## Background
Builders of large gantry machines move each long axis with a pinion that runs along a fixed rack. A machine builder needs a complete drive for this: a servo motor with a planetary gearbox and a pinion, ready to bolt to the carriage. It will fit 1,500 a year.

## Goals
- Push with 6.8 kN along the rack while accelerating, and with 1.0 kN without a time limit.
- Travel at 1.5 m/s or more.
- Rated motor power of 2.2 kW, from a 400 V inverter.
- Hold 2 kN at the rack with the power off.
- Play in the gearbox of no more than 0.1 mm, measured at the rack.
- Know its position at power-up anywhere on a 30 m axis.
- Let a fitter change the motor without opening the gearbox.

## Constraints
- The drive sits behind a flat carriage wall, and the pinion reaches through it. The wall has a Ø130 mm recess, 3.5 mm deep, and four M10 threads on a 120 mm square. The screws go in from the drive's side.
- The rack has straight teeth of module 3, 20°, and is 30 mm wide. Its middle lies 52.5 mm in front of the wall. Its height is adjusted to the pinion at fitting.
- Whole drive, with everything that sticks out: 600 mm along the pinion's axis, 160 mm wide and 190 mm high.
- Mass of no more than 25 kg.
- Coolant spray and swarf: IP65.
- Air at up to 40 °C, with no fan or coolant supply.
- The machine's power and signal cables end in M23 plugs and arrive from the carriage side.

# The design

## What the rack asks of the shaft
The rack pushes back with 6.8 kN along its length. At a 20° tooth angle the full tooth force is 6.8 / cos 20° = 7.2 kN, and it acts 52.5 mm beyond the wall. This overhung load sizes the output shaft and its bearings. The 2.2 kW rating at 3,000 rpm means 7 Nm at the motor.

## Ratio, direction and pinion

| Choice | Option | Result |
|---|---|---|
| Ratio | 3:1 | Needs 63 Nm peak from the motor with an 18-tooth pinion. The stator grows from 130 to 216 mm and the drive to 620 mm: too long |
| | 10:1, one stage | An 18-tooth sun needs a 162-tooth ring, 203 mm across at module 1.25: too wide |
| | **5:1, one stage** | 38 Nm peak, 72-tooth ring |
| Direction | Right-angle box | The motor, 308 mm long, lies across a 160 mm space |
| | **In line** | 533.5 mm long |
| Sun | Cut on the motor shaft | Changing the motor opens the gearbox |
| | **On a hub that clamps the shaft** | The gearbox stays closed |

At 5:1 the output turns at 600 rpm. A 19-tooth pinion would give only 6.5 kN, and a 15-tooth one only 1.4 m/s. I take 18 teeth, with a pitch radius of 27 mm: 38 × 5 × 0.97 = 184 Nm, and 184 / 0.027 = 6.8 kN.

## Motor in a 116 mm square
The rotor is Ø61.6 over a 130 mm pack. Its surface shear is torque / (2 × volume): 9 kPa at 7 Nm and 49 kPa at 38 Nm. The first is modest for a motor without a fan; the second must be proved on a test stand.

The stator is shrunk into the housing with 0.18 mm of interference. That gives heat a direct path out and needs no screws. About 0.09 mm remains when the housing is at 110 °C.

The rear bearing locates the rotor. The front one floats under a 195 N wave spring, so heat growth doesn't load the pair.

## From sun to ring
Sun, planets and ring have 18, 27 and 72 teeth: 1 + 72/18 = 5. The sum 18 + 72 divides by three, so three planets stand evenly.

- Each sun mesh carries 38 / (3 × 0.01125) = 1,130 N at peak. Over 22 mm of face that is about 925 MPa of contact stress, so sun and planets are case-hardened, which bears about 1,500.
- The planets meet the ring on its hollow side, where stress falls to about 460 MPa. Tempered steel takes about 700, and the teeth are cut straight into the gear housing.
- Each mesh has 0.06 mm of backlash. The carrier can move 0.06 mm at 28.1 mm radius, which is 0.058 mm at the rack.

The hub's M8 screw, at 28 kN, should grip the plain Ø24 shaft with about 125 Nm, against 38 Nm.

## Holding an overhung pinion
Two 45 × 75 × 20 taper roller bearings stand back to back. Their load centres are 35 mm apart, and the rack force acts 72.5 mm ahead of the front one. The front bearing sees 7.2 × (72.5 + 35) / 35 = 22 kN, against a static rating near 80 kN. Face to face in the same room, the centres would be 11 mm apart and the load about 63 kN. A ground shim between the cones sets the preload when the lock nut is tight.

At the pinion's shoulder the Ø32 shaft bends under 7.2 kN × 46.5 mm = 335 Nm, or 104 MPa. The pinion is shrunk on. Friction should carry 350 Nm, and the key only backs it up. From behind, the carrier's shaft is bored out to Ø26 as far as the front bearing. The bore ends short of the place that bends most: the shaft sees 51 MPa at the bore's end, and 68 MPa in the solid thread relief ahead of it.

The gear housing meets the plate 77.5 mm behind the rack force, which makes 7.2 × 77.5 = 558 Nm.

- If all of it crossed the aluminium plate beside its bore, the 55 × 25 mm there would see 97 MPa. The alloy yields near 240.
- It pulls at a plate screw with 2.9 kN at most, against the 20 kN that the screw is tightened to. The 15 mm of thread in the plate would strip near 45 kN.
- Around the rear bearing the gear housing is turned down to Ø92, where 558 Nm makes 13 MPa. Behind the ring teeth 4.4 mm of steel is left, 3.5 times the module, and the planets bend it with about 80 MPa.
- The M10 screws to the wall get washers, which come with the drive. At 30 kN a bare head would press on the plate with 280 MPa, a washer with 140.

## Brake, encoder and leads
A bought permanent magnet brake sits between winding and rear bearing. It holds 15 Nm, so 75 Nm at the pinion. Its body clamps the bearing's outer ring and stands 0.3 mm clear of the shield, while its hub bears on the inner ring. Neither seat depth nor bearing width enters the air gap.

The bought encoder counts 4,096 turns: 4,096 / 5 × 0.17 m = 139 m of rack. Two M23 elbows face the carriage. Their leads drop into the rear shield and end in keyed plugs, the earth lead on a screw, within reach once the cover is off. Rigid ducts take the phase and sensor leads past the brake. No lead crosses a joint that moves in service.

## Pieces at 1,500 a year

| Piece | Material | Process and what it asks |
|---|---|---|
| Motor housing | aluminium 6063-T6 | extruded to one section, bored from both ends |
| Shields, encoder cover, adapter | aluminium A356 | gravity die cast; seats turned |
| Stator sheets | M400-50A, 0.5 mm | progressive die |
| Rotor sheets | DC01, 2 mm | progressive die, bore broached; their flux is steady |
| Motor shaft, clamp hub | 42CrMo4 | turned, seats ground |
| Balance rings | stainless 303 | turned |
| Bearing cap; shim | C45 | turned; parted from tube and ground |
| Sun, planets, pinion | 16MnCr5 | hobbed, case-hardened; shank or bore ground |
| Planet pins | 100Cr6 | turned, hardened, ground |
| Carrier | 42CrMo4 | forged, turned, bored from behind, windows milled |
| Gear housing | 42CrMo4 | forged, turned; teeth broached, with a chip groove behind them, before the outside is turned thin |
| Mounting plate | aluminium 6082-T6 | sawn from bar, milled, turned, anodised |

Bearings, seals, magnets, brake, encoder and connectors are bought.

## Building and changing
The rotor goes into the housing with brake and rear shield attached, on a guide rod that keeps the magnets off the stator. The pinion is warmed and pushed on while the gear housing is still open behind, so an anvil backs the carrier and the bearings take no force. The Ø90 bore of the plate then passes over the Ø62.4 pinion.

To change the motor, the fitter pulls a plug from the adapter's side, turns the drive with the brake released until the clamp screw faces the hole, loosens it and takes out four M8 screws. The hub stays in its own bearing and seal. Only that brake holds the carriage, so a turnbuckle to the machine's frame must first take over the 2 kN, move the carriage for this turn and stay on until the new brake holds. The fitter's manual must come with the drive and open the motor change with this step.

## Check against the brief
- **Peak force 6.8 kN:** the gears' contact stress and the shaft's bending, notches left out, allow it by calculation; the motor's 38 Nm and the fatigue life of the shaft's shoulder are to be tested. There is no reserve.
- **Continuous 1.0 kN:** 1.13 kN, after taking off a tenth for the encoder's temperature limit. To be tested at 40 °C.
- **Speed:** met, 1.7 m/s.
- **Power:** missed. 7 Nm at 3,000 rpm is 2.2 kW, but 2.0 kW where the encoder's temperature limits it; to be tested with the heat run. A 145 mm stator (130 / 0.9) should cure it, if a heat run of its own bears that out, but would add about 1 kg and bring the drive to 25.9 kg, over its limit: does the buyer want it, when 1.0 kN at full speed takes 1.7 / 0.97 = 1.75 kW?
- **Holding 2 kN:** met, 2.8 kN.
- **Play 0.1 mm:** 0.058 mm nominal; to be measured, since the hardened flanks aren't ground.
- **Position over 30 m:** met, 139 m.
- **Motor change:** met.
- **Wall, rack and plugs:** met. The plate has a Ø129.94 × 3 mm pilot and four Ø11 holes on a 120 mm square, the 30 mm wide teeth are centred 52.5 mm in front of the wall, and the M23 elbows face the carriage.
- **Size:** met, 533.5 × 145 × 171 mm.
- **Mass 25 kg:** not shown yet. The estimate is 24.9 kg, and the model has no grease in it. A steel plate would add 1.9 kg, a gear housing with a thick wall 0.7 kg and a solid carrier shaft 0.2 kg: 27.7 kg in all. Only 0.1 kg is left in reserve, so the first drive must be weighed, greased, before release. The adapter carries a lifting eye, since this is still a lot to hold against a wall.
- **IP65:** to be tested. Eight O-rings and a lip seal close the joints and the output.

The weak spots are the mass, the unhardened ring teeth, and the 0.6 mm fillet at the pinion's shoulder, where the bending stress concentrates. The keyseat starts only 2.5 mm from that shoulder, so a fatigue calculation with both notches must come before the test.

The model that follows has the 130 mm stator, not the longer one. The buyer's answer on power holds up its release.

design.py (build123d, millimetres) builds the pieces and their assembly, and ends with product, the parts list, where each made piece names the folder of its shop programs. Its other words: bodies: what moves as one, the first standing still; joins: how the copies of a body hold; joints: a tree, each at 0 in the pose drawn; flexible: thin and springy; couples: gears, screws, belts and cables; cables: drawn only; order: each copy with the way it comes from, and how far; show: about six seconds of the product at work; stands: false if it is held, hung or bolted down; mounted: what a wall, door or bench holds; part_of: the larger machine; in_place: wound, tied or threaded where it sits; yearly: how many are made in a year; spec: the ratings, loads, sizes and flows of such a product; drives: what moves each axis; tolerances: datums, sizes and fits that matter, by piece. Part 1 of 2:

FILE: design.py
"""Geared servo drive: six-pole servo motor with brake and encoder, 5:1 planetary gearbox, plate and rack pinion.

Every piece is built along its own Z, which lies on the drive's axis and points to the pinion; its Y points up.
Turned contours are lists of (diameter, z, corner), where "C0.5" is a chamfer and "R2" a radius.
"""
from math import acos, atan2, cos, degrees, pi, radians, sin, tan

from build123d import *


# ---- Fits
SLIP, SNUG, SEAT = 0.06, 0.02, 0.01  # spigots that slide; spigots that their screws draw home; bearing seats k5
PRESS = 0.04  # steel in steel
SHRINK = 0.18  # the stator in its housing, warmed to 180 deg C; 0.09 of it is left with the housing at 110 deg C and the stack at 120
CORD, GLAND_DEPTH, GLAND_WIDTH = 1.5, 1.2, 2  # O-rings, squeezed by a fifth
GLUE = 0.05  # bond line
PITCH = {3: 0.5, 4: 0.7, 5: 0.8, 8: 1.25, 12: 1.75}
CLEAR = {3: 3.4, 4: 4.5, 5: 5.5, 8: 9, 10: 11, 12: 13.5}
HEAD_CONE = 2.24  # countersunk heads, ISO 10642

# ---- Stations along the axis, from the motor's flange face
COVER_L, REAR_L, HOUSING_L, FRONT_L = 35, 30, 224, 19
ADAPTER_L, GEAR_L, NOSE_L, PLATE_T = 38, 123, 28, 25
X_HOUSING = -FRONT_L - HOUSING_L
X_REAR = X_HOUSING - REAR_L
X_COVER = X_REAR - COVER_L
X_GEAR = ADAPTER_L
X_PLATE = X_GEAR + GEAR_L - NOSE_L
X_HUB, X_SUN, X_CARRIER, X_PLANET, X_PINION = 2, 51, 55, 64, 164

# ---- Motor body
BODY, BODY_CORNER, FLANGE_CORNER, FLANGE_T, BLEND = 116, 13, 8, 9, 3
PILOT_D, PILOT_L, FLANGE_PCD = 110, 3.5, 130  # IEC 60072 flange FF130, form B5
POCKET_L, POCKET_WALL, POCKET_R, POCKET_LIP = 35, 33, 22, 2.5
TIES = [(sx * 52.5, sy * 26) for sx in (1, -1) for sy in (1, -1)]
TIE_HOLE, TIE_SINK_D, TIE_SINK, TIE_NOTCH, TIE_L, TIE_THREAD = 5.6, 9.5, 5.5, 6, 260, 13
DOWEL_D, DOWEL_L, DOWEL_HOLE, DOWEL_AT = 4, 10, 6, (24, -53)
DOWEL_SLOT = (5, DOWEL_D + SLIP)  # length and width of the slot that a dowel's free end stands in
FRONT_SPIGOT, REAR_SPIGOT, COVER_SPIGOT, SPIGOT_L = 102, 105, 102, 5
ROUND_BODY = 160  # a circle that holds the square
EXTRUDED_BORE = 101

# ---- Stator and rotor
STATOR_D, STATOR_BORE, STACK_L, X_STACK, SLOTS = 104, 63, 130, -181, 36
STATOR_SHEET, ROTOR_SHEET = 0.5, 2
NOTCH_ANGLE, NOTCH_W, NOTCH_DEPTH = 315, 5.8, 1.8  # clocks the sheets in the stacking jig, and the pack as it is shrunk in
TOOTH_W, SLOT_MOUTH, SLOT_NECK_R, SLOT_START_R, SLOT_END_R = 3, 1.8, 32.3, 33.1, 44
END_TURN_L, END_TURN_BORE, END_TURN_D, CUFF, LINER = 19, 67, 94, 4, 0.03  # pressed to size, 4 or more from all earthed metal
POLES, MAGNET_ROWS, MAGNET_ARC, CORE_D, MAGNET_D, BAND_D = 6, 4, 52, 54, 61, 61.6
CORE_BORE, CORE_KEY_W, CORE_KEY_DEPTH, RING_D, RING_T = 34, 6, 2, 58, 5
CORE_HOLE_D, CORE_HOLE_PCD = 3.5, 44

# ---- Bearings and seals: bore, outside, width
B6206, B6204, B6007, B32009 = (30, 62, 16), (20, 47, 14), (35, 62, 14), (45, 75, 20)
CUP_W, NEEDLES, THRUST_WASHER = 15.5, (15, 21, 21), (15, 28, 1)
CONE_SEAT, CUP_SEAT = B32009[0] + 2 * SEAT, B32009[1] - 2 * SEAT  # m6, N7
GAMMA, INPUT_SEAL, OUTPUT_SEAL = (30, 47, 4.5), (40, 55, 7), (42, 80, 8)
X_FRONT_BEARING, X_REAR_BEARING, X_INPUT_BEARING, X_INPUT_SEAL = -27, -250, 32, 23
X_CONE_1, X_CONE_2, X_OUTPUT_SEAL = 99, 122, 152.5
LOCK_NUT, NUT_PITCH = (45, 65, 10), 1.5  # KM 9
FLOAT = 0.5  # the input bearing follows the rotor as the housing grows

# ---- Brake and encoder
BRAKE_D, BRAKE_BODY_L, BRAKE_L, BRAKE_GAP, BRAKE_BORE, BRAKE_HUB_L = 82, 26, 32.5, 0.3, 22, 47
X_BRAKE_HUB = X_REAR_BEARING + B6204[2]
X_BRAKE = X_BRAKE_HUB + 1.5
# The brake's body stands clear of the shield and clamps the bearing's outer ring, and its hub bears on the inner ring:
# so neither the seat's depth nor the bearing's width enters the air gap, and the bearing's play leaves 0.2 of it.
BRAKE_STAND_OFF = 0.3
HUB_PCD, BRAKE_KEY, X_BRAKE_KEY = 66, (6, 6, 16), -199
X_ENCODER, ENCODER_D, ENCODER_BODY_L, ENCODER_L, WING_T = -253, 56, 27, 45, 0.5
TAPER_D, TAPER_L = 9.25, 11  # encoder taper 1:10

# ---- Connectors: M23 x 1 angled receptacles
PLUG_Y, X_PLUG, PLUG_D, PLUG_FLANGE, PLUG_FLANGE_T, PLUG_SCREWS = 30, -258, 23, 26, 3, 21
PLUG_H, PLUG_AXIS, PLUG_REACH, PLUG_FLATS, LEAD_HOLE, PLUG_GLAND = 28.5, 17, 23, 21.5, 14, 16

# ---- Inner leads: rigid ducts carry keyed sockets through the rear shield, and the receptacles' leads are plugged in from behind
DUCT_R, DUCT_H, DUCT_WALL, WAY_PITCH, X_SOCKET, DUCT_SINK = 45, 5.5, 0.8, 3.5, -250, 6
SOCKET_L, SOCKET_SHANK, SOCKET_DEPTH, GRIP_L = 16, 4, 9, 8
PHASE, SENSOR, RELEASE = (3, 85, 1.75), (2, 112, 1.75), (2, 20, -1.75)  # ways, angle about the axis, place of the key

# ---- Gearing
MODULE, SUN_Z, PLANET_Z, RING_Z, FACE, THINNING, PLANETS = 1.25, 18, 27, 72, 22, 0.03, 3
ORBIT = MODULE * (SUN_Z + PLANET_Z) / 2
RATIO = 1 + RING_Z / SUN_Z
RING_TIP_D = MODULE * (RING_Z - 1.6)
RING_ROOT_D = MODULE * (RING_Z + 2.5)
PINION_M, PINION_Z, PINION_SHIFT, PINION_FACE, PINION_L, PINION_NECK, PINION_TURN = 3, 18, 0.4, 30, 61.5, 48, 14
PINION_D = PINION_M * (PINION_Z + 2 + 2 * PINION_SHIFT)
OUT_D, OUT_L, OUT_KEY, OUT_KEY_AT, OUT_KEY_DEPTH, HUB_KEYWAY = 32, 53.5, (10, 8, 32), 18.5, 5, 3.3  # DIN 6885
# The pinion is shrunk on, and friction carries 350 Nm at the least interference, 0.025. The key only backs it up,
# and stays in the neck, where its keyway doesn't thin the rim under the teeth.
OUT_SEAT = OUT_D + PRESS

# ---- Gearbox body and plate
ADAPTER, ADAPTER_CORNER, GEAR_SPIGOT, GEAR_SCREWS, GEAR_PCD = 122, 8, 94, 6, 102
GEAR_D, WAIST_D, SLEEVE_D, NOSE_D, GEAR_FLANGE, GEAR_FLANGE_D, GEAR_FLANGE_T, NOSE_PCD = 117.5, 102, 92, 90, 108, 138, 10, 120
PLATE, PLATE_CORNER, PLATE_HOLES, PLATE_PILOT_D, PLATE_PILOT_L = 145, 6, 120, 130, 3
AXIS_Z = PLATE / 2
X_EYE = ADAPTER_L / 2
FILL_AT, FILL_PITCH, ACCESS_D = 18, 1, 12


def polar(radius, angle):
    return radius * cos(radians(angle)), radius * sin(radians(angle))


def circle_of(pcd, count, start=0):
    return [polar(pcd / 2, start + 360 * k / count) for k in range(count)]


def square_of(side):
    return [(sx * side / 2, sy * side / 2) for sx, sy in ((1, 1), (-1, 1), (-1, -1), (1, -1))]


def half_section(outside, inside=None):
    """The half section between two turned contours."""
    points = [*outside, *reversed(inside or [(0, outside[0][1]), (0, outside[-1][1])])]
    with BuildSketch() as section:
        Polygon(*[(d / 2, z) for d, z, *_ in points], align=None)
        for d, z, *corner in points:
            if corner:
                vertex = section.vertices().sort_by_distance((d / 2, z, 0))[0]
                (chamfer if corner[0][0] == "C" else fillet)(vertex, float(corner[0][1:]))
    return Plane.XZ * section.sketch


def ring_section(bore, outside, width, corner="C0.3", z=0):
    return half_section([(outside, z, corner), (outside, z + width, corner)], [(bore, z, corner), (bore, z + width, corner)])


def groove_section(d, start, end, to):
    return half_section([(max(d, to), start), (max(d, to), end)], [(min(d, to), start), (min(d, to), end)])


def octagon(width, corner, z=0, blend=BLEND):
    """A square with its corners cut off and the edges blended."""
    with BuildSketch() as outline:
        Rectangle(width, width)
        chamfer(outline.vertices(), corner)
        if blend:
            fillet(outline.vertices(), blend)
    return Plane.XY.offset(z) * outline.sketch


def corner_pockets(z):
    """The four scoops that let the flange screws in."""
    edge, lip, far = BODY / 2, POCKET_WALL - POCKET_LIP, POCKET_WALL + POCKET_R
    with BuildSketch() as pocket:
        with BuildLine():
            Polyline((POCKET_WALL, far), (lip, edge), (lip, edge + 5), (edge + 5, edge + 5), (edge + 5, lip), (edge, lip), (far, POCKET_WALL))
            RadiusArc((far, POCKET_WALL), (POCKET_WALL, far), POCKET_R)
        make_face()
    with BuildSketch() as pockets:
        with PolarLocations(0, 4):
            add(pocket.sketch)
    return Plane.XY.offset(z) * pockets.sketch


def dowel_slot(place, z):
    """A slot that points at the axis: the spigot alone centres the joint, and the dowel only clocks it."""
    with BuildSketch() as slot:
        with Locations(place):
            SlotOverall(*DOWEL_SLOT, rotation=degrees(atan2(place[1], place[0])))
    return Plane.XY.offset(z) * slot.sketch


def gear_outline(module, teeth, shift=0, thinning=0, tip_d=None, root_d=None):
    """Involute teeth, 20 degrees, with a tooth on +Y."""
    pitch_r, alpha = module * teeth / 2, radians(20)
    base_r = pitch_r * cos(alpha)
    tip_r = tip_d / 2 if tip_d else pitch_r + module * (1 + shift)
    root_r = root_d / 2 if root_d else pitch_r - module * (1.25 - shift)
    involute = lambda a: tan(a) - a
    half = lambda r: degrees((module * (pi / 2 + 2 * shift * tan(alpha)) - thinning) / (2 * pitch_r) + involute(alpha) - involute(acos(base_r / r)))
    start = max(base_r, root_r)
    radii = [start + (tip_r - start) * t for t in (0, 0.1, 0.3, 0.6, 1)]
    step = 360 / teeth
    with BuildLine() as tooth:
        for side in (-1, 1):
            Spline([polar(r, 90 + side * half(r)) for r in radii])
            if start > root_r:
                Line(polar(root_r, 90 + side * half(start)), polar(start, 90 + side * half(start)))
        ThreePointArc(*[polar(tip_r, 90 + a) for a in (-half(tip_r), 0, half(tip_r))])
        ThreePointArc(*[polar(root_r, 90 + a) for a in (half(start), step / 2, step - half(start))])
    outline = Face(Wire([edge.rotate(Axis.Z, k * step) for k in range(teeth) for edge in tooth.edges()]))
    return outline if outline.normal_at().Z > 0 else -outline


class Drilled(BasePartObject):
    """A hole down from the workplane that ends in the drill's point, or flat."""

    def __init__(self, d, depth, flat=False):
        point = 0 if flat else d / 2 / tan(radians(70))
        super().__init__(Solid.revolve(half_section([(d, -depth), (d, 0)], [(0, -depth - point), (0, 0)]).face(), 360, Axis.Z), mode=Mode.SUBTRACT)


class Tapped(BasePartObject):
    """A blind thread down from the workplane; the tap drill goes two pitches deeper."""

    def __init__(self, d, depth):
        core, drilled = d - PITCH[d], depth + 2 * PITCH[d]
        contour = [(core, -drilled), (core, -depth), (d, -depth), (d, 0)]
        super().__init__(Solid.revolve(half_section(contour, [(0, -drilled - core / 2 / tan(radians(70))), (0, 0)]).face(), 360, Axis.Z), mode=Mode.SUBTRACT)


def facing(point, normal):
    return Plane(origin=point, z_dir=normal)


UP, DOWN = (0, 0, 1), (0, 0, -1)
STANDING, HANGING = (Align.CENTER, Align.CENTER, Align.MIN), (Align.CENTER, Align.CENTER, Align.MAX)

# ======================================================================== Motor
STACK_START, STACK_END = X_STACK - X_HOUSING, X_STACK + STACK_L - X_HOUSING
HOUSING_REAR_BORE = [(REAR_SPIGOT + 2 * GLAND_WIDTH, 0), (REAR_SPIGOT + 2 * GLAND_WIDTH, GLAND_DEPTH), (REAR_SPIGOT, GLAND_DEPTH, "C0.3"),
                     (REAR_SPIGOT, STACK_START - 4), (STATOR_D, STACK_START - 1), (STATOR_D, STACK_END), (EXTRUDED_BORE, STACK_END)]
HOUSING_FRONT_BORE = [(EXTRUDED_BORE, STACK_END + 2), (FRONT_SPIGOT, STACK_END + 3), (FRONT_SPIGOT, HOUSING_L - GLAND_DEPTH, "C0.3"),
                      (FRONT_SPIGOT + 2 * GLAND_WIDTH, HOUSING_L - GLAND_DEPTH), (FRONT_SPIGOT + 2 * GLAND_WIDTH, HOUSING_L)]


def make_motor_housing():
    with BuildPart() as housing:
        extrude(octagon(BODY, BODY_CORNER), HOUSING_L)
        revolve(half_section(HOUSING_REAR_BORE + HOUSING_FRONT_BORE), Axis.Z, mode=Mode.SUBTRACT)
        extrude(corner_pockets(HOUSING_L - POCKET_L), POCKET_L, dir=UP, mode=Mode.SUBTRACT)
        with Locations(*TIES):
            Hole(TIE_HOLE / 2)
        with Locations(facing((*DOWEL_AT, 0), DOWN), facing((*DOWEL_AT, HOUSING_L), UP)):
            Drilled(DOWEL_D, DOWEL_HOLE)
    return housing.part


CAP_SEAT, CAP_D, CAP_T, CAP_PCD, CAP_THREAD, WAVE_GAP = -7.5, 82, 3, 72, 12, 2
CAP_RIM = 6  # a grip of 1.5 diameters, so that the cap's screws stretch and keep their preload
FRONT_OUTSIDE = [(FRONT_SPIGOT + SNUG, -FRONT_L - SPIGOT_L, "C0.5"), (FRONT_SPIGOT + SNUG, -FRONT_L), (ROUND_BODY, -FRONT_L), (ROUND_BODY, 0),
                 (PILOT_D, 0), (PILOT_D, PILOT_L, "C0.5")]
FRONT_WELL = [(96, -FRONT_L - SPIGOT_L), (94, -15, "R1.5"), (82, -15, "R1.5"), (80, X_FRONT_BEARING)]
FRONT_BORE = [(B6206[1], X_FRONT_BEARING, "C0.5"), (B6206[1], CAP_SEAT, "C0.5"), (98, CAP_SEAT, "R1"), (100, PILOT_L)]


def make_front_shield():
    with BuildPart() as shield:
        revolve(half_section(FRONT_OUTSIDE, FRONT_WELL + FRONT_BORE), Axis.Z)
        extrude(octagon(BODY, FLANGE_CORNER), 2 * FRONT_L, both=True, mode=Mode.INTERSECT)
        extrude(corner_pockets(-FLANGE_T), FRONT_L, dir=DOWN, mode=Mode.SUBTRACT)
        with Locations(*circle_of(FLANGE_PCD, 4, 45)):
            Hole(CLEAR[8] / 2)
        with Locations(*[facing((*p, -FRONT_L), DOWN) for p in TIES]):
            Tapped(5, TIE_THREAD)
        extrude(dowel_slot(DOWEL_AT, -FRONT_L), DOWEL_HOLE, dir=UP, mode=Mode.SUBTRACT)
        with Locations(*[(*p, CAP_SEAT) for p in circle_of(CAP_PCD, 4, 45)]):
            Tapped(4, CAP_THREAD)
    return shield.part


CAP_SPIGOT = X_FRONT_BEARING + B6206[2] + WAVE_GAP - CAP_SEAT
CAP_OUTSIDE = [(B6206[1] - 0.1, CAP_SPIGOT, "C0.3"), (B6206[1] - 0.1, 0), (CAP_D, 0, "C0.3"), (CAP_D, CAP_RIM, "C0.5")]
CAP_INSIDE = [(50, CAP_SPIGOT), (48, 0), (31, 0, "C0.3"), (31, CAP_T, "C0.3"), (56, CAP_T, "R1"), (62, CAP_RIM)]


def make_bearing_cap():
    with BuildPart() as cap:
        revolve(half_section(CAP_OUTSIDE, CAP_INSIDE), Axis.Z)
        with Locations(*circle_of(CAP_PCD, 4, 45)):
            Hole(CLEAR[4] / 2)
    return cap.part


COVER_SCREWS, COVER_THREAD, HUB_FACE, BRAKE_FACE, WEB = 83, 9.5, X_ENCODER - X_REAR, X_BRAKE - BRAKE_STAND_OFF - X_REAR, 29
WINDOW_R, WINDOW_W, WINDOW_FROM, WINDOW_ARC, PLUG_THREAD, EARTH_THREAD = 44.75, 8.5, 14, 104, 6, 8.5
REAR_OUTSIDE = [(ROUND_BODY, 0), (ROUND_BODY, REAR_L), (REAR_SPIGOT + SNUG, REAR_L), (REAR_SPIGOT + SNUG, REAR_L + SPIGOT_L, "C0.5"),
                (BRAKE_D - 2, REAR_L + SPIGOT_L), (BRAKE_D - 2, BRAKE_FACE, "C0.5")]
REAR_SEAT = [(COVER_SPIGOT + 2 * GLAND_WIDTH, 0), (COVER_SPIGOT + 2 * GLAND_WIDTH, GLAND_DEPTH), (COVER_SPIGOT, GLAND_DEPTH, "C0.3"),
             (COVER_SPIGOT, SPIGOT_L + 1)]
REAR_WELL = [(100, SPIGOT_L + 1), (98.5, WEB, "R2"), (80, WEB, "R2"), (78, HUB_FACE)]
REAR_BORE = [(41, HUB_FACE, "C0.3"), (41, X_REAR_BEARING - X_REAR), (B6204[1], X_REAR_BEARING - X_REAR), (B6204[1], BRAKE_FACE, "C0.5")]
LEAD_HOLE_DEPTH = 30


def make_rear_shield():
    with BuildPart() as shield:
        revolve(half_section(REAR_OUTSIDE, REAR_SEAT + REAR_WELL + REAR_BORE), Axis.Z)
        extrude(octagon(BODY, BODY_CORNER), BRAKE_FACE, mode=Mode.INTERSECT)
        with Locations(*TIES):
            Hole(CLEAR[5] / 2)
        with BuildSketch():
            with Locations(*TIES):
                Circle(TIE_SINK_D / 2)
            with Locations(*[(x / abs(x) * BODY / 2, y) for x, y in TIES]):
                Rectangle(2 * (BODY / 2 - TIES[0][0]), TIE_NOTCH)
        extrude(amount=TIE_SINK, mode=Mode.SUBTRACT)
        with BuildSketch(Plane.XY.offset(WEB - 3)):
            with BuildLine(mode=Mode.PRIVATE) as window:
                CenterArc((0, 0), WINDOW_R, WINDOW_FROM, WINDOW_ARC)
            SlotArc(window.edge(), WINDOW_W)
        extrude(amount=REAR_L, dir=UP, mode=Mode.SUBTRACT)
        with Locations(*circle_of(HUB_PCD, 4, 45)):
            Hole(CLEAR[5] / 2)
        with Locations(*[facing((*p, 0), DOWN) for p in square_of(COVER_SCREWS)]):
            Tapped(4, COVER_THREAD)
        with Locations(*[facing((*p, HUB_FACE), DOWN) for p in circle_of(HUB_PCD, 2)]):
            Tapped(3, EARTH_THREAD)
        with Locations(facing((0, HUB_PCD / 2, HUB_FACE), DOWN)):
            Tapped(4, EARTH_THREAD)
        extrude(dowel_slot(DOWEL_AT, REAR_L), DOWEL_HOLE, dir=DOWN, mode=Mode.SUBTRACT)
        with Locations(*[facing((x, BODY / 2, X_PLUG - X_REAR), (0, 1, 0)) for x in (PLUG_Y, -PLUG_Y)]):
            Drilled(LEAD_HOLE, LEAD_HOLE_DEPTH, flat=True)
            with Locations(*square_of(PLUG_SCREWS)):
                Tapped(3, PLUG_THREAD)
    return shield.part


COVER_END, COVER_EDGE, COVER_WALL, COVER_SEAT = 110, 2, 4, 27
COVER_ROOM = [(95, COVER_WALL, "R4"), (98, COVER_L + SPIGOT_L)]
COVER_LIP = [(COVER_SPIGOT - SLIP, COVER_L), (COVER_SPIGOT - SLIP, COVER_L + SPIGOT_L, "C0.5")]
COVER_POCKET = [(12, 0), (9, COVER_SEAT)]


def make_encoder_cover():
    with BuildPart() as cover:
        loft([octagon(COVER_END, BODY_CORNER), octagon(BODY, BODY_CORNER, COVER_L)])
        fillet(cover.edges().group_by(Axis.Z)[0], COVER_EDGE)
        revolve(half_section(COVER_LIP), Axis.Z)
        revolve(half_section(COVER_ROOM), Axis.Z, mode=Mode.SUBTRACT)
        with Locations(*square_of(COVER_SCREWS)):
            Cone(COVER_POCKET[0][0] / 2, COVER_POCKET[1][0] / 2, COVER_SEAT, align=STANDING, mode=Mode.SUBTRACT)
            Hole(CLEAR[4] / 2)
    return cover.part


def slot_corners(inset=0):
    """One stator slot between parallel teeth, lying on +X."""
    half = lambda r: r * tan(pi / SLOTS) - TOOTH_W / 2 - inset
    side = [(SLOT_START_R + inset, half(SLOT_START_R)), (SLOT_END_R - inset, half(SLOT_END_R))]
    if not inset:
        side = [(STATOR_BORE / 2 - 1, SLOT_MOUTH / 2), (SLOT_NECK_R, SLOT_MOUTH / 2), *side]
    return [(x, -y) for x, y in side] + side[::-1]


def make_stator_lamination():
    with BuildPart() as lamination:
        with BuildSketch():
            Circle((STATOR_D + SHRINK) / 2)
            Circle(STATOR_BORE / 2, mode=Mode.SUBTRACT)
            with PolarLocations(0, SLOTS):
                Polygon(*slot_corners(), align=None, mode=Mode.SUBTRACT)
            with PolarLocations(STATOR_D / 2, 1, NOTCH_ANGLE):
                Rectangle(2 * NOTCH_DEPTH, NOTCH_W, mode=Mode.SUBTRACT)
        extrude(amount=STATOR_SHEET)
    return lamination.part


SENSOR_D, SENSOR_L, SENSOR_R, X_DUCT_END = 3, 7, 44, X_STACK - END_TURN_L + DUCT_SINK
SENSOR_AT = polar(SENSOR_R, SENSOR[1])


def duct_section(ways, inset=0):
    """Across a lead duct; X points away from the axis."""
    return DUCT_H - 2 * inset, ways * WAY_PITCH + 1.5 - 2 * inset


def make_winding():
    with BuildPart() as winding:
        with BuildSketch(Plane.XY.offset(-CUFF)):
            with PolarLocations(0, SLOTS):
                Polygon(*slot_corners(LINER), align=None)
        extrude(amount=STACK_L + 2 * CUFF)
        for near, far in ((-CUFF, -END_TURN_L), (STACK_L + CUFF, STACK_L + END_TURN_L)):
            revolve(half_section([(END_TURN_D, near, "R2.5"), (END_TURN_D, far, "R6")], [(END_TURN_BORE - 1, near), (END_TURN_BORE, far, "R6")]), Axis.Z)
        with BuildSketch(Plane.XY.offset(-END_TURN_L)):
            for ways, angle, _ in (PHASE, SENSOR):
                with PolarLocations(DUCT_R, 1, angle):
                    Rectangle(*duct_section(ways, -GLUE))
        extrude(amount=DUCT_SINK, mode=Mode.SUBTRACT)
        with Locations(facing((*SENSOR_AT, X_DUCT_END - X_STACK), DOWN)):
            Drilled(SENSOR_D, SENSOR_L, flat=True)
    return winding.part


def make_temperature_sensor():
    with BuildPart() as sensor:
        revolve(half_section([(SENSOR_D, 0), (SENSOR_D, SENSOR_L, "R1")]), Axis.Z)
    return sensor.part


SHAFT_D, SHAFT_L, X_SHAFT_END, COLLAR_D = 24, 50, -254, 40  # IEC 60072 shaft end 24 x 50, plain
X_COLLAR, X_CORE_SEAT = X_STACK + STACK_L + RING_T, X_BRAKE_HUB + BRAKE_HUB_L
CLIP_20, CLIP_30, CLIP_35 = (19, 1.2, 2.6), (28.6, 1.5, 3.5), (33, 1.5, 3.9)  # DIN 471: groove, thickness, width
CLIP_62 = (65, 2, -5.5)  # DIN 472
GROOVE_PLAY = 0.1
X_FRONT_CLIP = X_FRONT_BEARING + B6206[2]
SHAFT_OUTSIDE = [(B6204[0] + SEAT, X_SHAFT_END, "C0.5"), (B6204[0] + SEAT, X_BRAKE_HUB + 0.5), (BRAKE_BORE + SEAT, X_BRAKE_HUB + 2.5), (BRAKE_BORE + SEAT, X_CORE_SEAT),
                 (CORE_BORE + PRESS, X_CORE_SEAT, "C1"), (CORE_BORE + PRESS, X_COLLAR), (COLLAR_D, X_COLLAR, "C0.5"), (COLLAR_D, X_FRONT_BEARING - 5),
                 (36, X_FRONT_BEARING - 3), (36, X_FRONT_BEARING), (B6206[0] + SEAT, X_FRONT_BEARING), (B6206[0] + SEAT, 0, "C1"), (SHAFT_D, 0), (SHAFT_D, SHAFT_L, "C1")]
SHAFT_GROOVES = [(CLIP_20[0], X_REAR_BEARING - CLIP_20[1] - GROOVE_PLAY, X_REAR_BEARING), (CLIP_30[0], X_FRONT_CLIP, X_FRONT_CLIP + CLIP_30[1] + GROOVE_PLAY)]
SHAFT_TAPER = [(TAPER_D, X_SHAFT_END), (TAPER_D - (TAPER_L + 1) / 10, X_SHAFT_END + TAPER_L + 1)]
SHAFT_THREAD, ENCODER_THREAD, BRAKE_KEY_DEPTH = 19, 10, 3.5


def keyseat(key, z, floor):
    """The outline of a round-ended keyseat on the +Y side."""
    with BuildSketch() as seat:
        SlotOverall(key[2], key[0])
    return Plane(origin=(0, floor, z), x_dir=UP, z_dir=(0, 1, 0)) * seat.sketch


CORE_KEYWAY = (CORE_KEY_W, CORE_KEY_DEPTH, STACK_L + 16)
X_CORE_KEYWAY = X_COLLAR - 1 - CORE_KEYWAY[2] / 2


def make_motor_shaft():
    with BuildPart() as shaft:
        revolve(half_section(SHAFT_OUTSIDE), Axis.Z)
        for groove in SHAFT_GROOVES:
            revolve(groove_section(*groove, COLLAR_D), Axis.Z, mode=Mode.SUBTRACT)
        revolve(half_section(SHAFT_TAPER), Axis.Z, mode=Mode.SUBTRACT)
        with Locations(facing((0, 0, SHAFT_TAPER[1][1]), DOWN)):
            Tapped(5, ENCODER_THREAD)
        with Locations((0, 0, SHAFT_L)):
            Tapped(8, SHAFT_THREAD)
        extrude(keyseat(BRAKE_KEY, X_BRAKE_KEY, BRAKE_BORE / 2 - BRAKE_KEY_DEPTH), BRAKE_KEY[1], mode=Mode.SUBTRACT)
        extrude(keyseat(CORE_KEYWAY, X_CORE_KEYWAY, CORE_BORE / 2 - CORE_KEY_DEPTH), 5, mode=Mode.SUBTRACT)
    return shaft.part


NIB_W, NIB_H, NIB_CORNER, TAB_PLAY = 3, 1.5, 1, 0.1


def make_rotor_lamination():
    with BuildPart() as lamination:
        with BuildSketch():
            Circle(CORE_D / 2)
            with PolarLocations(CORE_D / 2, POLES, 90):
                RectangleRounded(2 * NIB_H, NIB_W, NIB_CORNER)
            Circle(CORE_BORE / 2, mode=Mode.SUBTRACT)
            with Locations((0, CORE_BORE / 2)):
                RectangleRounded(CORE_KEY_W - TAB_PLAY, 2 * (CORE_KEY_DEPTH - 2 * TAB_PLAY), NIB_CORNER)
            with PolarLocations(CORE_HOLE_PCD / 2, POLES):
                Circle(CORE_HOLE_D / 2, mode=Mode.SUBTRACT)
        extrude(amount=ROTOR_SHEET)
    return lamination.part


RING_OUTSIDE = [(RING_D, 0, "C0.5"), (RING_D, RING_T, "C0.5")]
RING_INSIDE = [(CORE_BORE, 0, "C0.5"), (CORE_BORE, RING_T, "C0.5")]
TRIM_D, TRIM_HOLES = 4, [polar(23, angle) for angle in (250, 270, 290)]  # opposite the keyways; they offset what these leave empty


def make_balance_ring():
    with BuildPart() as ring:
        revolve(half_section(RING_OUTSIDE, RING_INSIDE), Axis.Z)
        with Locations(*TRIM_HOLES):
            Hole(TRIM_D / 2)
    return ring.part


MAGNET_L = STACK_L / MAGNET_ROWS


def make_magnet():
    with BuildPart() as magnet:
        revolve(Rot(0, 0, -MAGNET_ARC / 2) * groove_section(CORE_D + GLUE, GLUE, MAGNET_L - GLUE, MAGNET_D), Axis.Z, MAGNET_ARC)
    return magnet.part


def make_rotor_band():
    with BuildPart() as band:
        revolve(groove_section(MAGNET_D, 0, STACK_L, BAND_D), Axis.Z)
    return band.part


# ======================================================================== Gearbox
INPUT_CLIP_AT = X_INPUT_BEARING + B6007[2]
ADAPTER_END, GEAR_SPIGOT_L, GEAR_SINK_D, GEAR_SINK, MOTOR_THREAD, EYE_THREAD = 51, 7, 7.5, 8.5, 18, 13
PILOT_SEAT, CLAMP_ROOM = PILOT_D + 0.1, 80  # the motor centres itself by its shaft in the hub
ADAPTER_OUTSIDE = [(ADAPTER * 1.4, 0), (ADAPTER * 1.4, ADAPTER_L), (GEAR_SPIGOT + SNUG, ADAPTER_L), (GEAR_SPIGOT + SNUG, ADAPTER_L + GEAR_SPIGOT_L, "C0.8"),
                   (74, ADAPTER_L + GEAR_SPIGOT_L), (74, ADAPTER_END, "C0.5")]
ADAPTER_MOTOR_SIDE = [(PILOT_D + 2 * GLAND_WIDTH, 0), (PILOT_D + 2 * GLAND_WIDTH, GLAND_DEPTH), (PILOT_SEAT, GLAND_DEPTH, "C0.3"), (PILOT_SEAT, PILOT_L + 0.5),
                      (CLAMP_ROOM, PILOT_L + 0.5, "C0.5"), (CLAMP_ROOM, X_INPUT_SEAL), (INPUT_SEAL[1], X_INPUT_SEAL, "C0.8"), (INPUT_SEAL[1], X_INPUT_SEAL + INPUT_SEAL[2]),
                      (52, X_INPUT_SEAL + INPUT_SEAL[2])]
ADAPTER_GEAR_SIDE = [(52, X_INPUT_BEARING - FLOAT), (B6007[1], X_INPUT_BEARING - FLOAT), (B6007[1], ADAPTER_END, "C0.5")]
ADAPTER_FACE_GROOVE = (PILOT_D, ADAPTER_L - GLAND_DEPTH, ADAPTER_L, PILOT_D + 2 * GLAND_WIDTH)  # keeps water from the screw holes
ADAPTER_CLIP_GROOVE = (CLIP_62[0], INPUT_CLIP_AT, INPUT_CLIP_AT + CLIP_62[1] + GROOVE_PLAY)
ADAPTER_RING_GROOVE = (GEAR_SPIGOT - 2 * GLAND_DEPTH, ADAPTER_L + 2.5, ADAPTER_L + 2.5 + GLAND_WIDTH)
GEAR_DOWEL_AT = (0, -GEAR_PCD / 2)
CLAMP_D, CLAMP_L, CLAMP_Y, CLAMP_SEAT, CLAMP_SINK_D, SLIT = 56, 18, 19, 7, 14, 1.5


def make_adapter():
    with BuildPart() as adapter:
        revolve(half_section(ADAPTER_OUTSIDE, ADAPTER_MOTOR_SIDE + ADAPTER_GEAR_SIDE), Axis.Z)
        extrude(octagon(ADAPTER, ADAPTER_CORNER), ADAPTER_END, mode=Mode.INTERSECT)
        revolve(groove_section(*ADAPTER_FACE_GROOVE), Axis.Z, mode=Mode.SUBTRACT)
        revolve(groove_section(*ADAPTER_CLIP_GROOVE, B6007[1]), Axis.Z, mode=Mode.SUBTRACT)
        revolve(groove_section(*ADAPTER_RING_GROOVE, GEAR_SPIGOT + 1), Axis.Z, mode=Mode.SUBTRACT)
        with Locations(*[facing((*p, 0), DOWN) for p in circle_of(FLANGE_PCD, 4, 45)]):
            Tapped(8, MOTOR_THREAD)
        with Locations(*[facing((*p, 0), DOWN) for p in circle_of(GEAR_PCD, GEAR_SCREWS)]):
            Drilled(GEAR_SINK_D, GEAR_SINK, flat=True)
            Hole(CLEAR[4] / 2)
        with Locations(facing((*GEAR_DOWEL_AT, ADAPTER_L), UP)):
            Drilled(DOWEL_D, DOWEL_HOLE)
        with Locations(facing((0, ADAPTER / 2, X_EYE), (0, 1, 0))):
            Tapped(8, EYE_THREAD + 2)
        with Locations(facing((ADAPTER / 2, CLAMP_Y, X_HUB + CLAMP_L / 2), (1, 0, 0))):
            Drilled(ACCESS_D, 32, flat=True)
    return adapter.part


# The sun's ground shank is pressed in with 160 MPa, and carries 100 Nm; at the least interference, 0.028, nearly twice the motor's peak.
SUN_SHANK, SUN_SHANK_L, SUN_L, HUB_NOSE, NOSE_TAPER, HUB_FILLET = 18, 11.5, 35.5, 32, 3, 0.8
NOSE_RELIEF = 3  # clears the planets' rear thrust washers, which overhang the carrier's bore
BALANCE_FLAT, BALANCE_ANGLE = 23.4, 246  # offsets the slits and the screw's seat, with the screw in place
HUB_BORE = SHAFT_D + 0.03  # F7 on the standard shaft end
HUB_L, HUB_STEP = X_SUN + SUN_SHANK_L - X_HUB, X_SUN - X_HUB
HUB_OUTSIDE = [(CLAMP_D, 0, "C0.5"), (CLAMP_D, CLAMP_L), (INPUT_SEAL[0], CLAMP_L), (INPUT_SEAL[0], X_INPUT_BEARING - X_HUB, "C0.8"), (B6007[0] + SEAT, X_INPUT_BEARING - X_HUB),
               (B6007[0] + SEAT, HUB_STEP), (HUB_NOSE, HUB_STEP + NOSE_TAPER, "R2"), (HUB_NOSE, HUB_L, f"C{NOSE_RELIEF}")]
HUB_INSIDE = [(HUB_BORE, 0, "C0.8"), (HUB_BORE, HUB_STEP, f"R{HUB_FILLET}"), (SUN_SHANK, HUB_STEP), (SUN_SHANK, HUB_L, "C0.5")]
HUB_GROOVE = (CLIP_35[0], INPUT_CLIP_AT - X_HUB, INPUT_CLIP_AT - X_HUB + CLIP_35[1] + GROOVE_PLAY)


def make_clamp_hub():
    with BuildPart() as hub:
        revolve(half_section(HUB_OUTSIDE, HUB_INSIDE), Axis.Z)
        revolve(groove_section(*HUB_GROOVE, CLAMP_D), Axis.Z, mode=Mode.SUBTRACT)
        Box(SLIT, CLAMP_D, CLAMP_L, align=(Align.CENTER, Align.MIN, Align.MIN), mode=Mode.SUBTRACT)
        with Locations((0, 0, CLAMP_L)):
            Box(CLAMP_D, CLAMP_D, SLIT, align=(Align.CENTER, Align.MIN, Align.MIN), mode=Mode.SUBTRACT)
        with BuildSketch(Plane.YZ.offset(CLAMP_SEAT)):
            SlotCenterPoint((CLAMP_D / 2, CLAMP_L / 2), (CLAMP_Y, CLAMP_L / 2), CLAMP_SINK_D)
        extrude(amount=CLAMP_D / 2, mode=Mode.SUBTRACT)
        with Locations(facing((CLAMP_D / 2, CLAMP_Y, CLAMP_L / 2), (1, 0, 0))):
            Drilled(CLEAR[8], CLAMP_D / 2, flat=True)
            Drilled(8, CLAMP_D, flat=True)
        with PolarLocations(BALANCE_FLAT, 1, BALANCE_ANGLE):
            Box(CLAMP_D, CLAMP_D, CLAMP_L, align=(Align.MIN, Align.CENTER, Align.MIN), mode=Mode.SUBTRACT)
    return hub.part


SUN_OUTSIDE = [(SUN_SHANK + PRESS, 0, "C0.8"), (SUN_SHANK + PRESS, SUN_SHANK_L), (MODULE * (SUN_Z + 2), SUN_SHANK_L, "C0.3"), (MODULE * (SUN_Z + 2), SUN_L, "C0.5")]


def make_sun_gear():
    with BuildPart() as sun:
        revolve(half_section(SUN_OUTSIDE), Axis.Z)
        extrude(gear_outline(MODULE, SUN_Z, thinning=THINNING, tip_d=MODULE * (SUN_Z + 2.2)), SUN_L, dir=UP, mode=Mode.INTERSECT)
    return sun.part


PLANET_OUTSIDE = [(MODULE * (PLANET_Z + 2), 0, "C0.5"), (MODULE * (PLANET_Z + 2), FACE, "C0.5")]
PLANET_INSIDE = [(NEEDLES[1], 0, "C0.3"), (NEEDLES[1], FACE, "C0.3")]


def make_planet():
    with BuildPart() as planet:
        revolve(half_section(PLANET_OUTSIDE, PLANET_INSIDE), Axis.Z)
        extrude(gear_outline(MODULE, PLANET_Z, thinning=THINNING, tip_d=MODULE * (PLANET_Z + 2.2)), FACE, dir=UP, mode=Mode.INTERSECT)
    return planet.part


PIN_L, PIN_SEAT, END_PLAY, KNOCK_OUT_D, KNOCK_OUT_R = 40, NEEDLES[0] - PRESS, 0.1, 4, 32
PIN_OUTSIDE = [(NEEDLES[0], 0, "C0.5"), (NEEDLES[0], PIN_L, "C0.8")]


def make_planet_pin():
    with BuildPart() as pin:
        revolve(half_section(PIN_OUTSIDE), Axis.Z)
    return pin.part


CAGE_D, CAGE_L, CAGE_BORE, WINDOW_WIDTH, WINDOW_CORNER, WINDOW_FLOOR, OUT_THREAD = 84, 43, 34, 48, 5.5, 8, 28
WINDOW_L, WINDOW_AT = FACE + 2 * (THRUST_WASHER[2] + END_PLAY), X_PLANET + FACE / 2 - X_CARRIER
OUT_SHOULDER, OUT_FILLET = X_PINION - X_CARRIER, 0.6
CARRIER_L, X_NUT = OUT_SHOULDER + OUT_L, X_CONE_2 + B32009[2]
NUT_END, LAND_END, SEAL_LEAD_IN = X_NUT + LOCK_NUT[2] - X_CARRIER, X_OUTPUT_SEAL + OUTPUT_SEAL[2] - X_CARRIER, 38.5  # DIN 3760
THREAD_RELIEF = (42.7, X_NUT - X_CARRIER - 3.5, X_NUT - X_CARRIER - 0.5)
CARRIER_OUTSIDE = [(CAGE_D, 0, "C1"), (CAGE_D, CAGE_L, "C1"), (54, CAGE_L), (54, X_CONE_1 - X_CARRIER), (CONE_SEAT, X_CONE_1 - X_CARRIER),
                   (CONE_SEAT, THREAD_RELIEF[1] + 0.5), (LOCK_NUT[0], THREAD_RELIEF[2] - 0.5), (LOCK_NUT[0], NUT_END, "C1"), (OUTPUT_SEAL[0], NUT_END), (OUTPUT_SEAL[0], LAND_END),
                   (SEAL_LEAD_IN, OUT_SHOULDER), (OUT_SEAT, OUT_SHOULDER, f"R{OUT_FILLET}"), (OUT_SEAT, CARRIER_L, "C1")]
CARRIER_POCKET = [(CAGE_BORE, 0, "C0.5"), (CAGE_BORE, WINDOW_AT + WINDOW_L / 2 + 2)]
CARRIER_BORE = (26, 75)  # saves mass, and ends short of the thread relief, where the shaft bends most
PLANET_ANGLES = [90 + 360 * k / PLANETS for k in range(PLANETS)]


def make_carrier():
    with BuildPart() as carrier:
        revolve(half_section(CARRIER_OUTSIDE), Axis.Z)
        revolve(groove_section(*THREAD_RELIEF, CAGE_D), Axis.Z, mode=Mode.SUBTRACT)
        with Locations(facing((0, 0, 0), DOWN)):
            Drilled(CAGE_BORE, CARRIER_POCKET[1][1], flat=True)
            Drilled(*CARRIER_BORE)
        with BuildSketch(*[Plane(origin=(*polar(WINDOW_FLOOR, a), WINDOW_AT), x_dir=UP, z_dir=(*polar(1, a), 0)) for a in PLANET_ANGLES]):
            RectangleRounded(WINDOW_L, WINDOW_WIDTH, WINDOW_CORNER)
        extrude(amount=CAGE_D / 2, mode=Mode.SUBTRACT)
        with Locations(*[facing((*polar(ORBIT, a), 0), DOWN) for a in PLANET_ANGLES]):
            Drilled(PIN_SEAT, PIN_L, flat=True)
        with Locations(*[facing((*polar(KNOCK_OUT_R, a), 0), DOWN) for a in PLANET_ANGLES]):
            Drilled(KNOCK_OUT_D, CAGE_L)
        with Locations((0, 0, CARRIER_L)):
            Tapped(12, OUT_THREAD)
        extrude(keyseat(OUT_KEY, OUT_SHOULDER + OUT_KEY_AT, OUT_D / 2 - OUT_KEY_DEPTH), OUT_KEY[1], mode=Mode.SUBTRACT)
    return carrier.part


SHIM_T = X_CONE_2 - X_CONE_1 - B32009[2]  # between the cones, in steps of 0.02, for 0.03 of preload
SHIM_OUTSIDE = [(52, 0), (52, SHIM_T)]
SHIM_INSIDE = [(B32009[0] + 0.2, 0), (B32009[0] + 0.2, SHIM_T)]


def make_preload_shim():
    with BuildPart() as shim:
        revolve(half_section(SHIM_OUTSIDE, SHIM_INSIDE), Axis.Z)
    return shim.part


NOSE_AT, TEETH_AT, TEETH_END, GEAR_THREAD = GEAR_L - NOSE_L, X_PLANET - X_GEAR - 0.5, X_PLANET - X_GEAR + FACE + 0.5, 12
CUP_1, CUP_2, SEAL_AT = X_CONE_1 + B32009[2] - X_GEAR, X_CONE_2 - X_GEAR, X_OUTPUT_SEAL - X_GEAR
GEAR_OUTSIDE = [(GEAR_D, 0, "C0.8"), (GEAR_D, 27, "R2"), (WAIST_D, 34, "R2"), (WAIST_D, 62, "R2"), (SLEEVE_D, 67, "R2"),
                (SLEEVE_D, NOSE_AT - GEAR_FLANGE_T, "R3"), (GEAR_FLANGE_D, NOSE_AT - GEAR_FLANGE_T), (GEAR_FLANGE_D, NOSE_AT), (NOSE_D - SLIP, NOSE_AT), (NOSE_D - SLIP, GEAR_L, "C0.8")]
GEAR_REAR_BORE = [(GEAR_SPIGOT, 0, "C0.8"), (GEAR_SPIGOT, TEETH_AT), (RING_TIP_D, TEETH_AT, "C0.5"), (RING_TIP_D, 63, "R2"), (CUP_SEAT, 63, "C1"), (CUP_SEAT, CUP_1), (68, CUP_1)]
GEAR_FRONT_BORE = [(68, CUP_2), (CUP_SEAT, CUP_2), (CUP_SEAT, CUP_2 + 17, "C0.5"), (78, CUP_2 + 17), (78, SEAL_AT), (OUTPUT_SEAL[1], SEAL_AT), (OUTPUT_SEAL[1], GEAR_L, "C0.8")]
CHIP_ROOM = (GEAR_SPIGOT, TEETH_END, TEETH_END + 6)  # run-out for the broaching punches


def ring_gaps():
    """What the ring gear leaves open: the form of a wheel with 72 teeth."""
    return gear_outline(MODULE, RING_Z, thinning=-THINNING, tip_d=RING_ROOT_D, root_d=RING_TIP_D - 0.4)


def make_gear_housing():
    with BuildPart() as housing:
        revolve(half_section(GEAR_OUTSIDE, GEAR_REAR_BORE + GEAR_FRONT_BORE), Axis.Z)
        with BuildSketch(Plane.XY.offset(NOSE_AT - GEAR_FLANGE_T)):
            Circle(GEAR_FLANGE_D)
            Rectangle(GEAR_FLANGE, GEAR_FLANGE, mode=Mode.SUBTRACT)
        extrude(amount=GEAR_FLANGE_T, mode=Mode.SUBTRACT)
        revolve(groove_section(*CHIP_ROOM, RING_TIP_D - 2), Axis.Z, mode=Mode.SUBTRACT)
        extrude(Plane.XY.offset(TEETH_AT) * ring_gaps(), TEETH_END - TEETH_AT, dir=UP, mode=Mode.SUBTRACT)
        with Locations(*[(*p, NOSE_AT) for p in circle_of(NOSE_PCD, 4, 45)]):
            Drilled(CLEAR[8], GEAR_FLANGE_T)
        with Locations(*[facing((*p, 0), DOWN) for p in circle_of(GEAR_PCD, GEAR_SCREWS)]):
            Tapped(4, GEAR_THREAD)
        extrude(dowel_slot(GEAR_DOWEL_AT, 0), DOWEL_HOLE, dir=UP, mode=Mode.SUBTRACT)
        with Locations(facing((0, -GEAR_D / 2, FILL_AT), (0, -1, 0))):
            Drilled(8, 15, flat=True)
    return housing.part


PLATE_THREAD = 17
PLATE_OUTSIDE = [(PLATE * 1.4, 0), (PLATE * 1.4, PLATE_T), (PLATE_PILOT_D - SLIP, PLATE_T), (PLATE_PILOT_D - SLIP, PLATE_T + PLATE_PILOT_L, "C0.5")]
PLATE_INSIDE = [(NOSE_D, 0, "C1"), (NOSE_D, PLATE_T + PLATE_PILOT_L, "C0.5")]


def make_mounting_plate():
    with BuildPart() as plate:
        revolve(half_section(PLATE_OUTSIDE, PLATE_INSIDE), Axis.Z)
        extrude(octagon(PLATE, PLATE_CORNER, blend=0), NOSE_L, mode=Mode.INTERSECT)
        with Locations(*[(*p, PLATE_T) for p in square_of(PLATE_HOLES)]):
            CounterSinkHole(CLEAR[10] / 2, CLEAR[10] / 2 + 0.5, counter_sink_angle=90)
        with Locations(*[facing((*p, 0), DOWN) for p in circle_of(NOSE_PCD, 4, 45)]):
            Tapped(8, PLATE_THREAD)
    return plate.part


PINION_OUTSIDE = [(PINION_NECK, 0, "C0.5"), (PINION_NECK, PINION_L - PINION_FACE), (PINION_D, PINION_L - PINION_FACE, "C1"), (PINION_D, PINION_L, "C1")]
PINION_BORE = [(OUT_D, 0, "C1"), (OUT_D, OUT_L + 0.5), (CLEAR[12], OUT_L + 0.5)]
PINION_SINK = [(CLEAR[12], PINION_L - (12 * HEAD_CONE - CLEAR[12]) / 2), (12 * HEAD_CONE, PINION_L)]
KEY_RUN_OUT = (40, 31.5, 35)  # chip room behind the keyway

def make_pinion():
    with BuildPart() as pinion:
        revolve(half_section(PINION_OUTSIDE, PINION_BORE + PINION_SINK), Axis.Z)
        extrude(gear_outline(PINION_M, PINION_Z, PINION_SHIFT, tip_d=PINION_D + 0.2), PINION_L, dir=UP, mode=Mode.INTERSECT)
        revolve(groove_section(*KEY_RUN_OUT, OUT_D - 2), Axis.Z, mode=Mode.SUBTRACT)
        Box(OUT_KEY[0], OUT_D / 2 + HUB_KEYWAY, KEY_RUN_OUT[1], align=(Align.CENTER, Align.MIN, Align.MIN), mode=Mode.SUBTRACT)
    return pinion.part


# ======================================================================== Bought parts
def make_inner_ring(size):
    bore, outside, width = size
    with BuildPart() as ring:
        revolve(ring_section(bore, bore + 0.32 * (outside - bore), width, "C0.6"), Axis.Z)
        with Locations((0, 0, width / 2)):
            Torus((bore + outside) / 4, 0.13 * (outside - bore))  # the balls in their cage
    return ring.part


def make_outer_ring(size):
    bore, outside, width = size
    with BuildPart() as ring:
        revolve(ring_section(bore + 0.32 * (outside - bore) + 0.1, outside, width, "C0.6"), Axis.Z)
        revolve(groove_section(bore, 0, 0.5, outside - 0.3 * (outside - bore)), Axis.Z, mode=Mode.SUBTRACT)
        revolve(groove_section(bore, width - 0.5, width, outside - 0.3 * (outside - bore)), Axis.Z, mode=Mode.SUBTRACT)
        with Locations((0, 0, width / 2)):
            Torus((bore + outside) / 4, 0.13 * (outside - bore) + 0.03, mode=Mode.SUBTRACT)
    return ring.part


def make_bearing_cone():
    """Inner ring with its rollers, back face on z = 0."""
    bore, _, width = B32009
    with BuildPart() as cone:
        revolve(half_section([(57, 0), (57, 2.5), (70.5, 3.5), (70.5, width - CUP_W), (63.5, width - 1.5), (52, width - 1.5), (52, width)], [(bore, 0, "C1"), (bore, width, "C0.6")]), Axis.Z)
    return cone.part


def make_bearing_cup():
    _, outside, width = B32009
    with BuildPart() as cup:
        revolve(half_section([(outside, width - CUP_W, "C0.3"), (outside, width, "C1")], [(70.55, width - CUP_W), (62.8, width)]), Axis.Z)
    return cup.part


def make_needle_cage():
    with BuildPart() as cage:
        revolve(ring_section(NEEDLES[0], NEEDLES[1] - 3 * SEAT, NEEDLES[2]), Axis.Z)
    return cage.part


def make_thrust_washer():
    with BuildPart() as washer:
        revolve(groove_section(THRUST_WASHER[0] + 0.1, 0, THRUST_WASHER[2], THRUST_WASHER[1]), Axis.Z)
    return washer.part


def make_lip_seal(size):
    """Radial shaft seal, DIN 3760, closed face toward +Z."""
    bore, outside, width = size
    rib = bore + 0.4 * (outside - bore)
    with BuildPart() as seal:
        revolve(half_section([(outside, 0), (outside, width, "C0.5"), (outside - 4, width), (outside - 5, width - 0.8), (rib + 2, width - 0.8), (rib, width)],
                             [(outside - 3, 0), (outside - 3, width - 2.5), (bore + 5, width - 2.5), (bore + 5, 1), (bore + 1.5, 1), (bore - 0.4, 2.2), (bore + 2, 4.5), (bore, width)]), Axis.Z)
    return seal.part


def make_gamma_ring():
    bore, outside, width = GAMMA
    with BuildPart() as ring:
        revolve(half_section([(outside - 4, -0.4), (outside - 8, width - 1.5), (outside - 1.5, width - 1.5), (outside - 1.5, 1), (outside, 1), (outside, width, "R1")],
                             [(outside - 6, -0.4), (bore + 4, 2), (bore - 0.8, 1), (bore - 0.8, width, "R0.8")]), Axis.Z)
    return ring.part


def make_o_ring(bore):
    with BuildPart() as ring:
        Torus((bore + CORD) / 2, CORD / 2)
    return ring.part


def make_circlip(size):
    groove, thickness, width = size
    lug_r = groove / 2 + width * 0.7
    with BuildPart() as clip:
        with BuildSketch():
            Circle(max(groove / 2, groove / 2 + width))
            Circle(min(groove / 2, groove / 2 + width), mode=Mode.SUBTRACT)
            Rectangle(2, groove, align=(Align.CENTER, Align.MIN), mode=Mode.SUBTRACT)
            with Locations(*[polar(lug_r - width * 0.1, 90 + side * degrees(2.8 / lug_r)) for side in (1, -1)]):
                Circle(abs(width) / 5, mode=Mode.SUBTRACT)
        extrude(amount=thickness)
    return clip.part


def make_lock_nut():
    bore, outside, width = LOCK_NUT
    with BuildPart() as nut:
        revolve(half_section([(56, 0), (outside, 2.5), (outside, width, "C0.5")], [(bore, 0), (bore, width)]), Axis.Z)
        with PolarLocations(outside / 2, 4):
            Box(5, 6, width, align=STANDING, mode=Mode.SUBTRACT)
    return nut.part


WAVES, WAVE_D, WAVE_STRIP, WAVE_FREE = 4, 57, (4.5, 0.6), 4.4  # 81 N/mm: 195 N and 1000 MPa as fitted


def make_wave_spring():
    """Waves of strip, drawn a tenth into the faces that they press."""
    with BuildPart() as spring:
        for k in range(12 * WAVES):
            angle, height = 30 * k / WAVES, WAVE_GAP / 2 + (WAVE_GAP / 2 - WAVE_STRIP[1] / 2 + 0.1) * sin(radians(30 * k))
            with BuildSketch(Plane(origin=(*polar(WAVE_D / 2, angle), height), x_dir=(*polar(1, angle), 0), z_dir=(*polar(1, angle + 90), 0))):
                Rectangle(*WAVE_STRIP)
        loft(ruled=True)
    return spring.part


def make_key(size):
    with BuildPart() as key:
        extrude(keyseat(size, 0, 0), size[1])
    return key.part


OUTLET_Z = 8  # where the brake's leads come out, into a sleeve that runs back to their socket


def make_brake_body():
    with BuildPart() as body:
        revolve(half_section([(B6204[1] - 0.1, X_BRAKE_HUB - X_BRAKE, "C0.3"), (B6204[1] - 0.1, 0), (BRAKE_D, 0, "C0.5"), (BRAKE_D, BRAKE_BODY_L, "C0.5")],
                             [(41, X_BRAKE_HUB - X_BRAKE), (41, 1), (38, 1), (38, BRAKE_BODY_L)]), Axis.Z)
        revolve(groove_section(56, BRAKE_BODY_L - 1, BRAKE_BODY_L, 68), Axis.Z, mode=Mode.SUBTRACT)
        with Locations(*[facing((*p, 0), DOWN) for p in circle_of(HUB_PCD, 4, 45)]):
            Tapped(5, 9)
        ways, angle, _ = RELEASE
        with Locations(Location((*polar(BRAKE_D / 2 + 1, angle), 1), angle)):
            Box(DUCT_H, duct_section(ways)[1], OUTLET_Z - 1, align=STANDING)
        with Locations(Location((*polar(DUCT_R, angle), X_SOCKET - X_BRAKE), angle)):
            Box(*duct_section(ways), X_BRAKE + OUTLET_Z - X_SOCKET, align=STANDING)
            Box(*duct_section(ways, DUCT_WALL), SOCKET_SHANK, align=STANDING, mode=Mode.SUBTRACT)
    return body.part


def make_brake_armature():
    face, back = X_BRAKE - X_BRAKE_HUB + BRAKE_BODY_L + BRAKE_GAP, X_BRAKE - X_BRAKE_HUB + BRAKE_L
    with BuildPart() as armature:
        revolve(half_section([(28, 0, "C0.3"), (28, face - 2), (36, face - 2), (36, face), (BRAKE_D - 2, face), (BRAKE_D - 2, back - 2.5), (64, back - 2.5), (64, back), (36, back), (36, BRAKE_HUB_L, "C0.5")],
                             [(BRAKE_BORE, 0), (BRAKE_BORE, BRAKE_HUB_L, "C0.6")]), Axis.Z)
        with Locations((0, 0, face)):
            Box(BRAKE_KEY[0], BRAKE_BORE / 2 + 2.8, BRAKE_HUB_L, align=(Align.CENTER, Align.MIN, Align.MIN), mode=Mode.SUBTRACT)
    return armature.part


HEADER_ANGLE, HEADER_R, HEADER_TOP, HEADER_DEPTH, BOARD_T, ENCODER_SHAFT_END = 135, 21, -38, 5, 1.6, -31
ENCODER_PLUG, ENCODER_GRIP, KEY_RIB = (4, 11.5), 6, (1, 1)  # passes the lead bush


def make_encoder_body():
    """Bearing housing with its wing mount; z = 0 is the face that the wings lie on."""
    with BuildPart() as body:
        revolve(half_section([(ENCODER_D - 2, -ENCODER_BODY_L), (ENCODER_D - 2, -22), (ENCODER_D, -22), (ENCODER_D, -3, "C0.5")],
                             [(48, -ENCODER_BODY_L), (48, -18), (14.05, -18), (14.05, -3)]), Axis.Z)
        with BuildSketch():
            RectangleRounded(HUB_PCD + 9, 18, 3)
            Circle(22, mode=Mode.SUBTRACT)
            with Locations(*circle_of(HUB_PCD, 2)):
                SlotOverall(10, 3.2, rotation=90, mode=Mode.SUBTRACT)
        extrude(amount=-WING_T)
        with GridLocations(50, 0, 2, 1):
            Box(2, 16, 4, align=HANGING)
    return body.part


def make_encoder_shaft():
    """Hollow taper shaft with the code disc."""
    seat = X_SHAFT_END - X_ENCODER
    with BuildPart() as shaft:
        revolve(half_section([(14, ENCODER_SHAFT_END), (14, -23), (44, -23), (44, -22), (14, -22), (14, seat - 1.5), (TAPER_D + 0.15, seat - 1.5), (TAPER_D - TAPER_L / 10, seat + TAPER_L)],
                             [(CLEAR[5], ENCODER_SHAFT_END), (CLEAR[5], seat + TAPER_L)]), Axis.Z)
    return shaft.part


def keyed(size, key):
    """The outline of a plug's nose, with the slot that keys it."""
    with BuildSketch() as nose:
        Rectangle(*size)
        with Locations((size[0] / 2, key)):
            Rectangle(2 * KEY_RIB[0], KEY_RIB[1], mode=Mode.SUBTRACT)
    return nose.sketch


def make_encoder_board():
    """Scanning board with its signal socket, processor, line driver and memory."""
    back = -ENCODER_BODY_L - BOARD_T
    with BuildPart() as board:
        revolve(groove_section(17, back, -ENCODER_BODY_L, 52), Axis.Z)
        with BuildSketch(Plane.XY.offset(back)):
            with PolarLocations(HEADER_R, 1, HEADER_ANGLE):
                Rectangle(6, 14)
        extrude(amount=HEADER_TOP - back)
        extrude(Location((*polar(HEADER_R, HEADER_ANGLE), HEADER_TOP), HEADER_ANGLE) * keyed(ENCODER_PLUG, 0), HEADER_DEPTH, mode=Mode.SUBTRACT)
        with BuildSketch(Plane.XY.offset(back)):
            with PolarLocations(17, 1, 320):
                Rectangle(10, 10)
            with PolarLocations(17, 2, 50):
                Rectangle(4, 6)
            with PolarLocations(19, 3, 5, 270):
                Rectangle(3, 1.6)
        extrude(amount=-1.5)
    return board.part


def make_encoder_cap():
    """Open at its rim over the socket, so that the plug goes straight in from behind."""
    with BuildPart() as cap:
        revolve(half_section([(ENCODER_D, -ENCODER_L, "R1.5"), (ENCODER_D, -22)], [(11, -ENCODER_L), (11, 1 - ENCODER_L), (ENCODER_D - 2, 1 - ENCODER_L), (ENCODER_D - 2, -22)]), Axis.Z)
        with Locations(Location((*polar(HEADER_R + 2, HEADER_ANGLE), HEADER_TOP + 2), HEADER_ANGLE)):
            Box(18, 20, ENCODER_L, align=HANGING, mode=Mode.SUBTRACT)
    return cap.part


def make_encoder_plug():
    """z = 0 is the mouth of the socket; the lead leaves along X."""
    with BuildPart() as plug:
        extrude(keyed(ENCODER_PLUG, 0), HEADER_DEPTH)
        Box(ENCODER_PLUG[0] + 1, ENCODER_PLUG[1], ENCODER_GRIP, align=HANGING)
    return plug.part
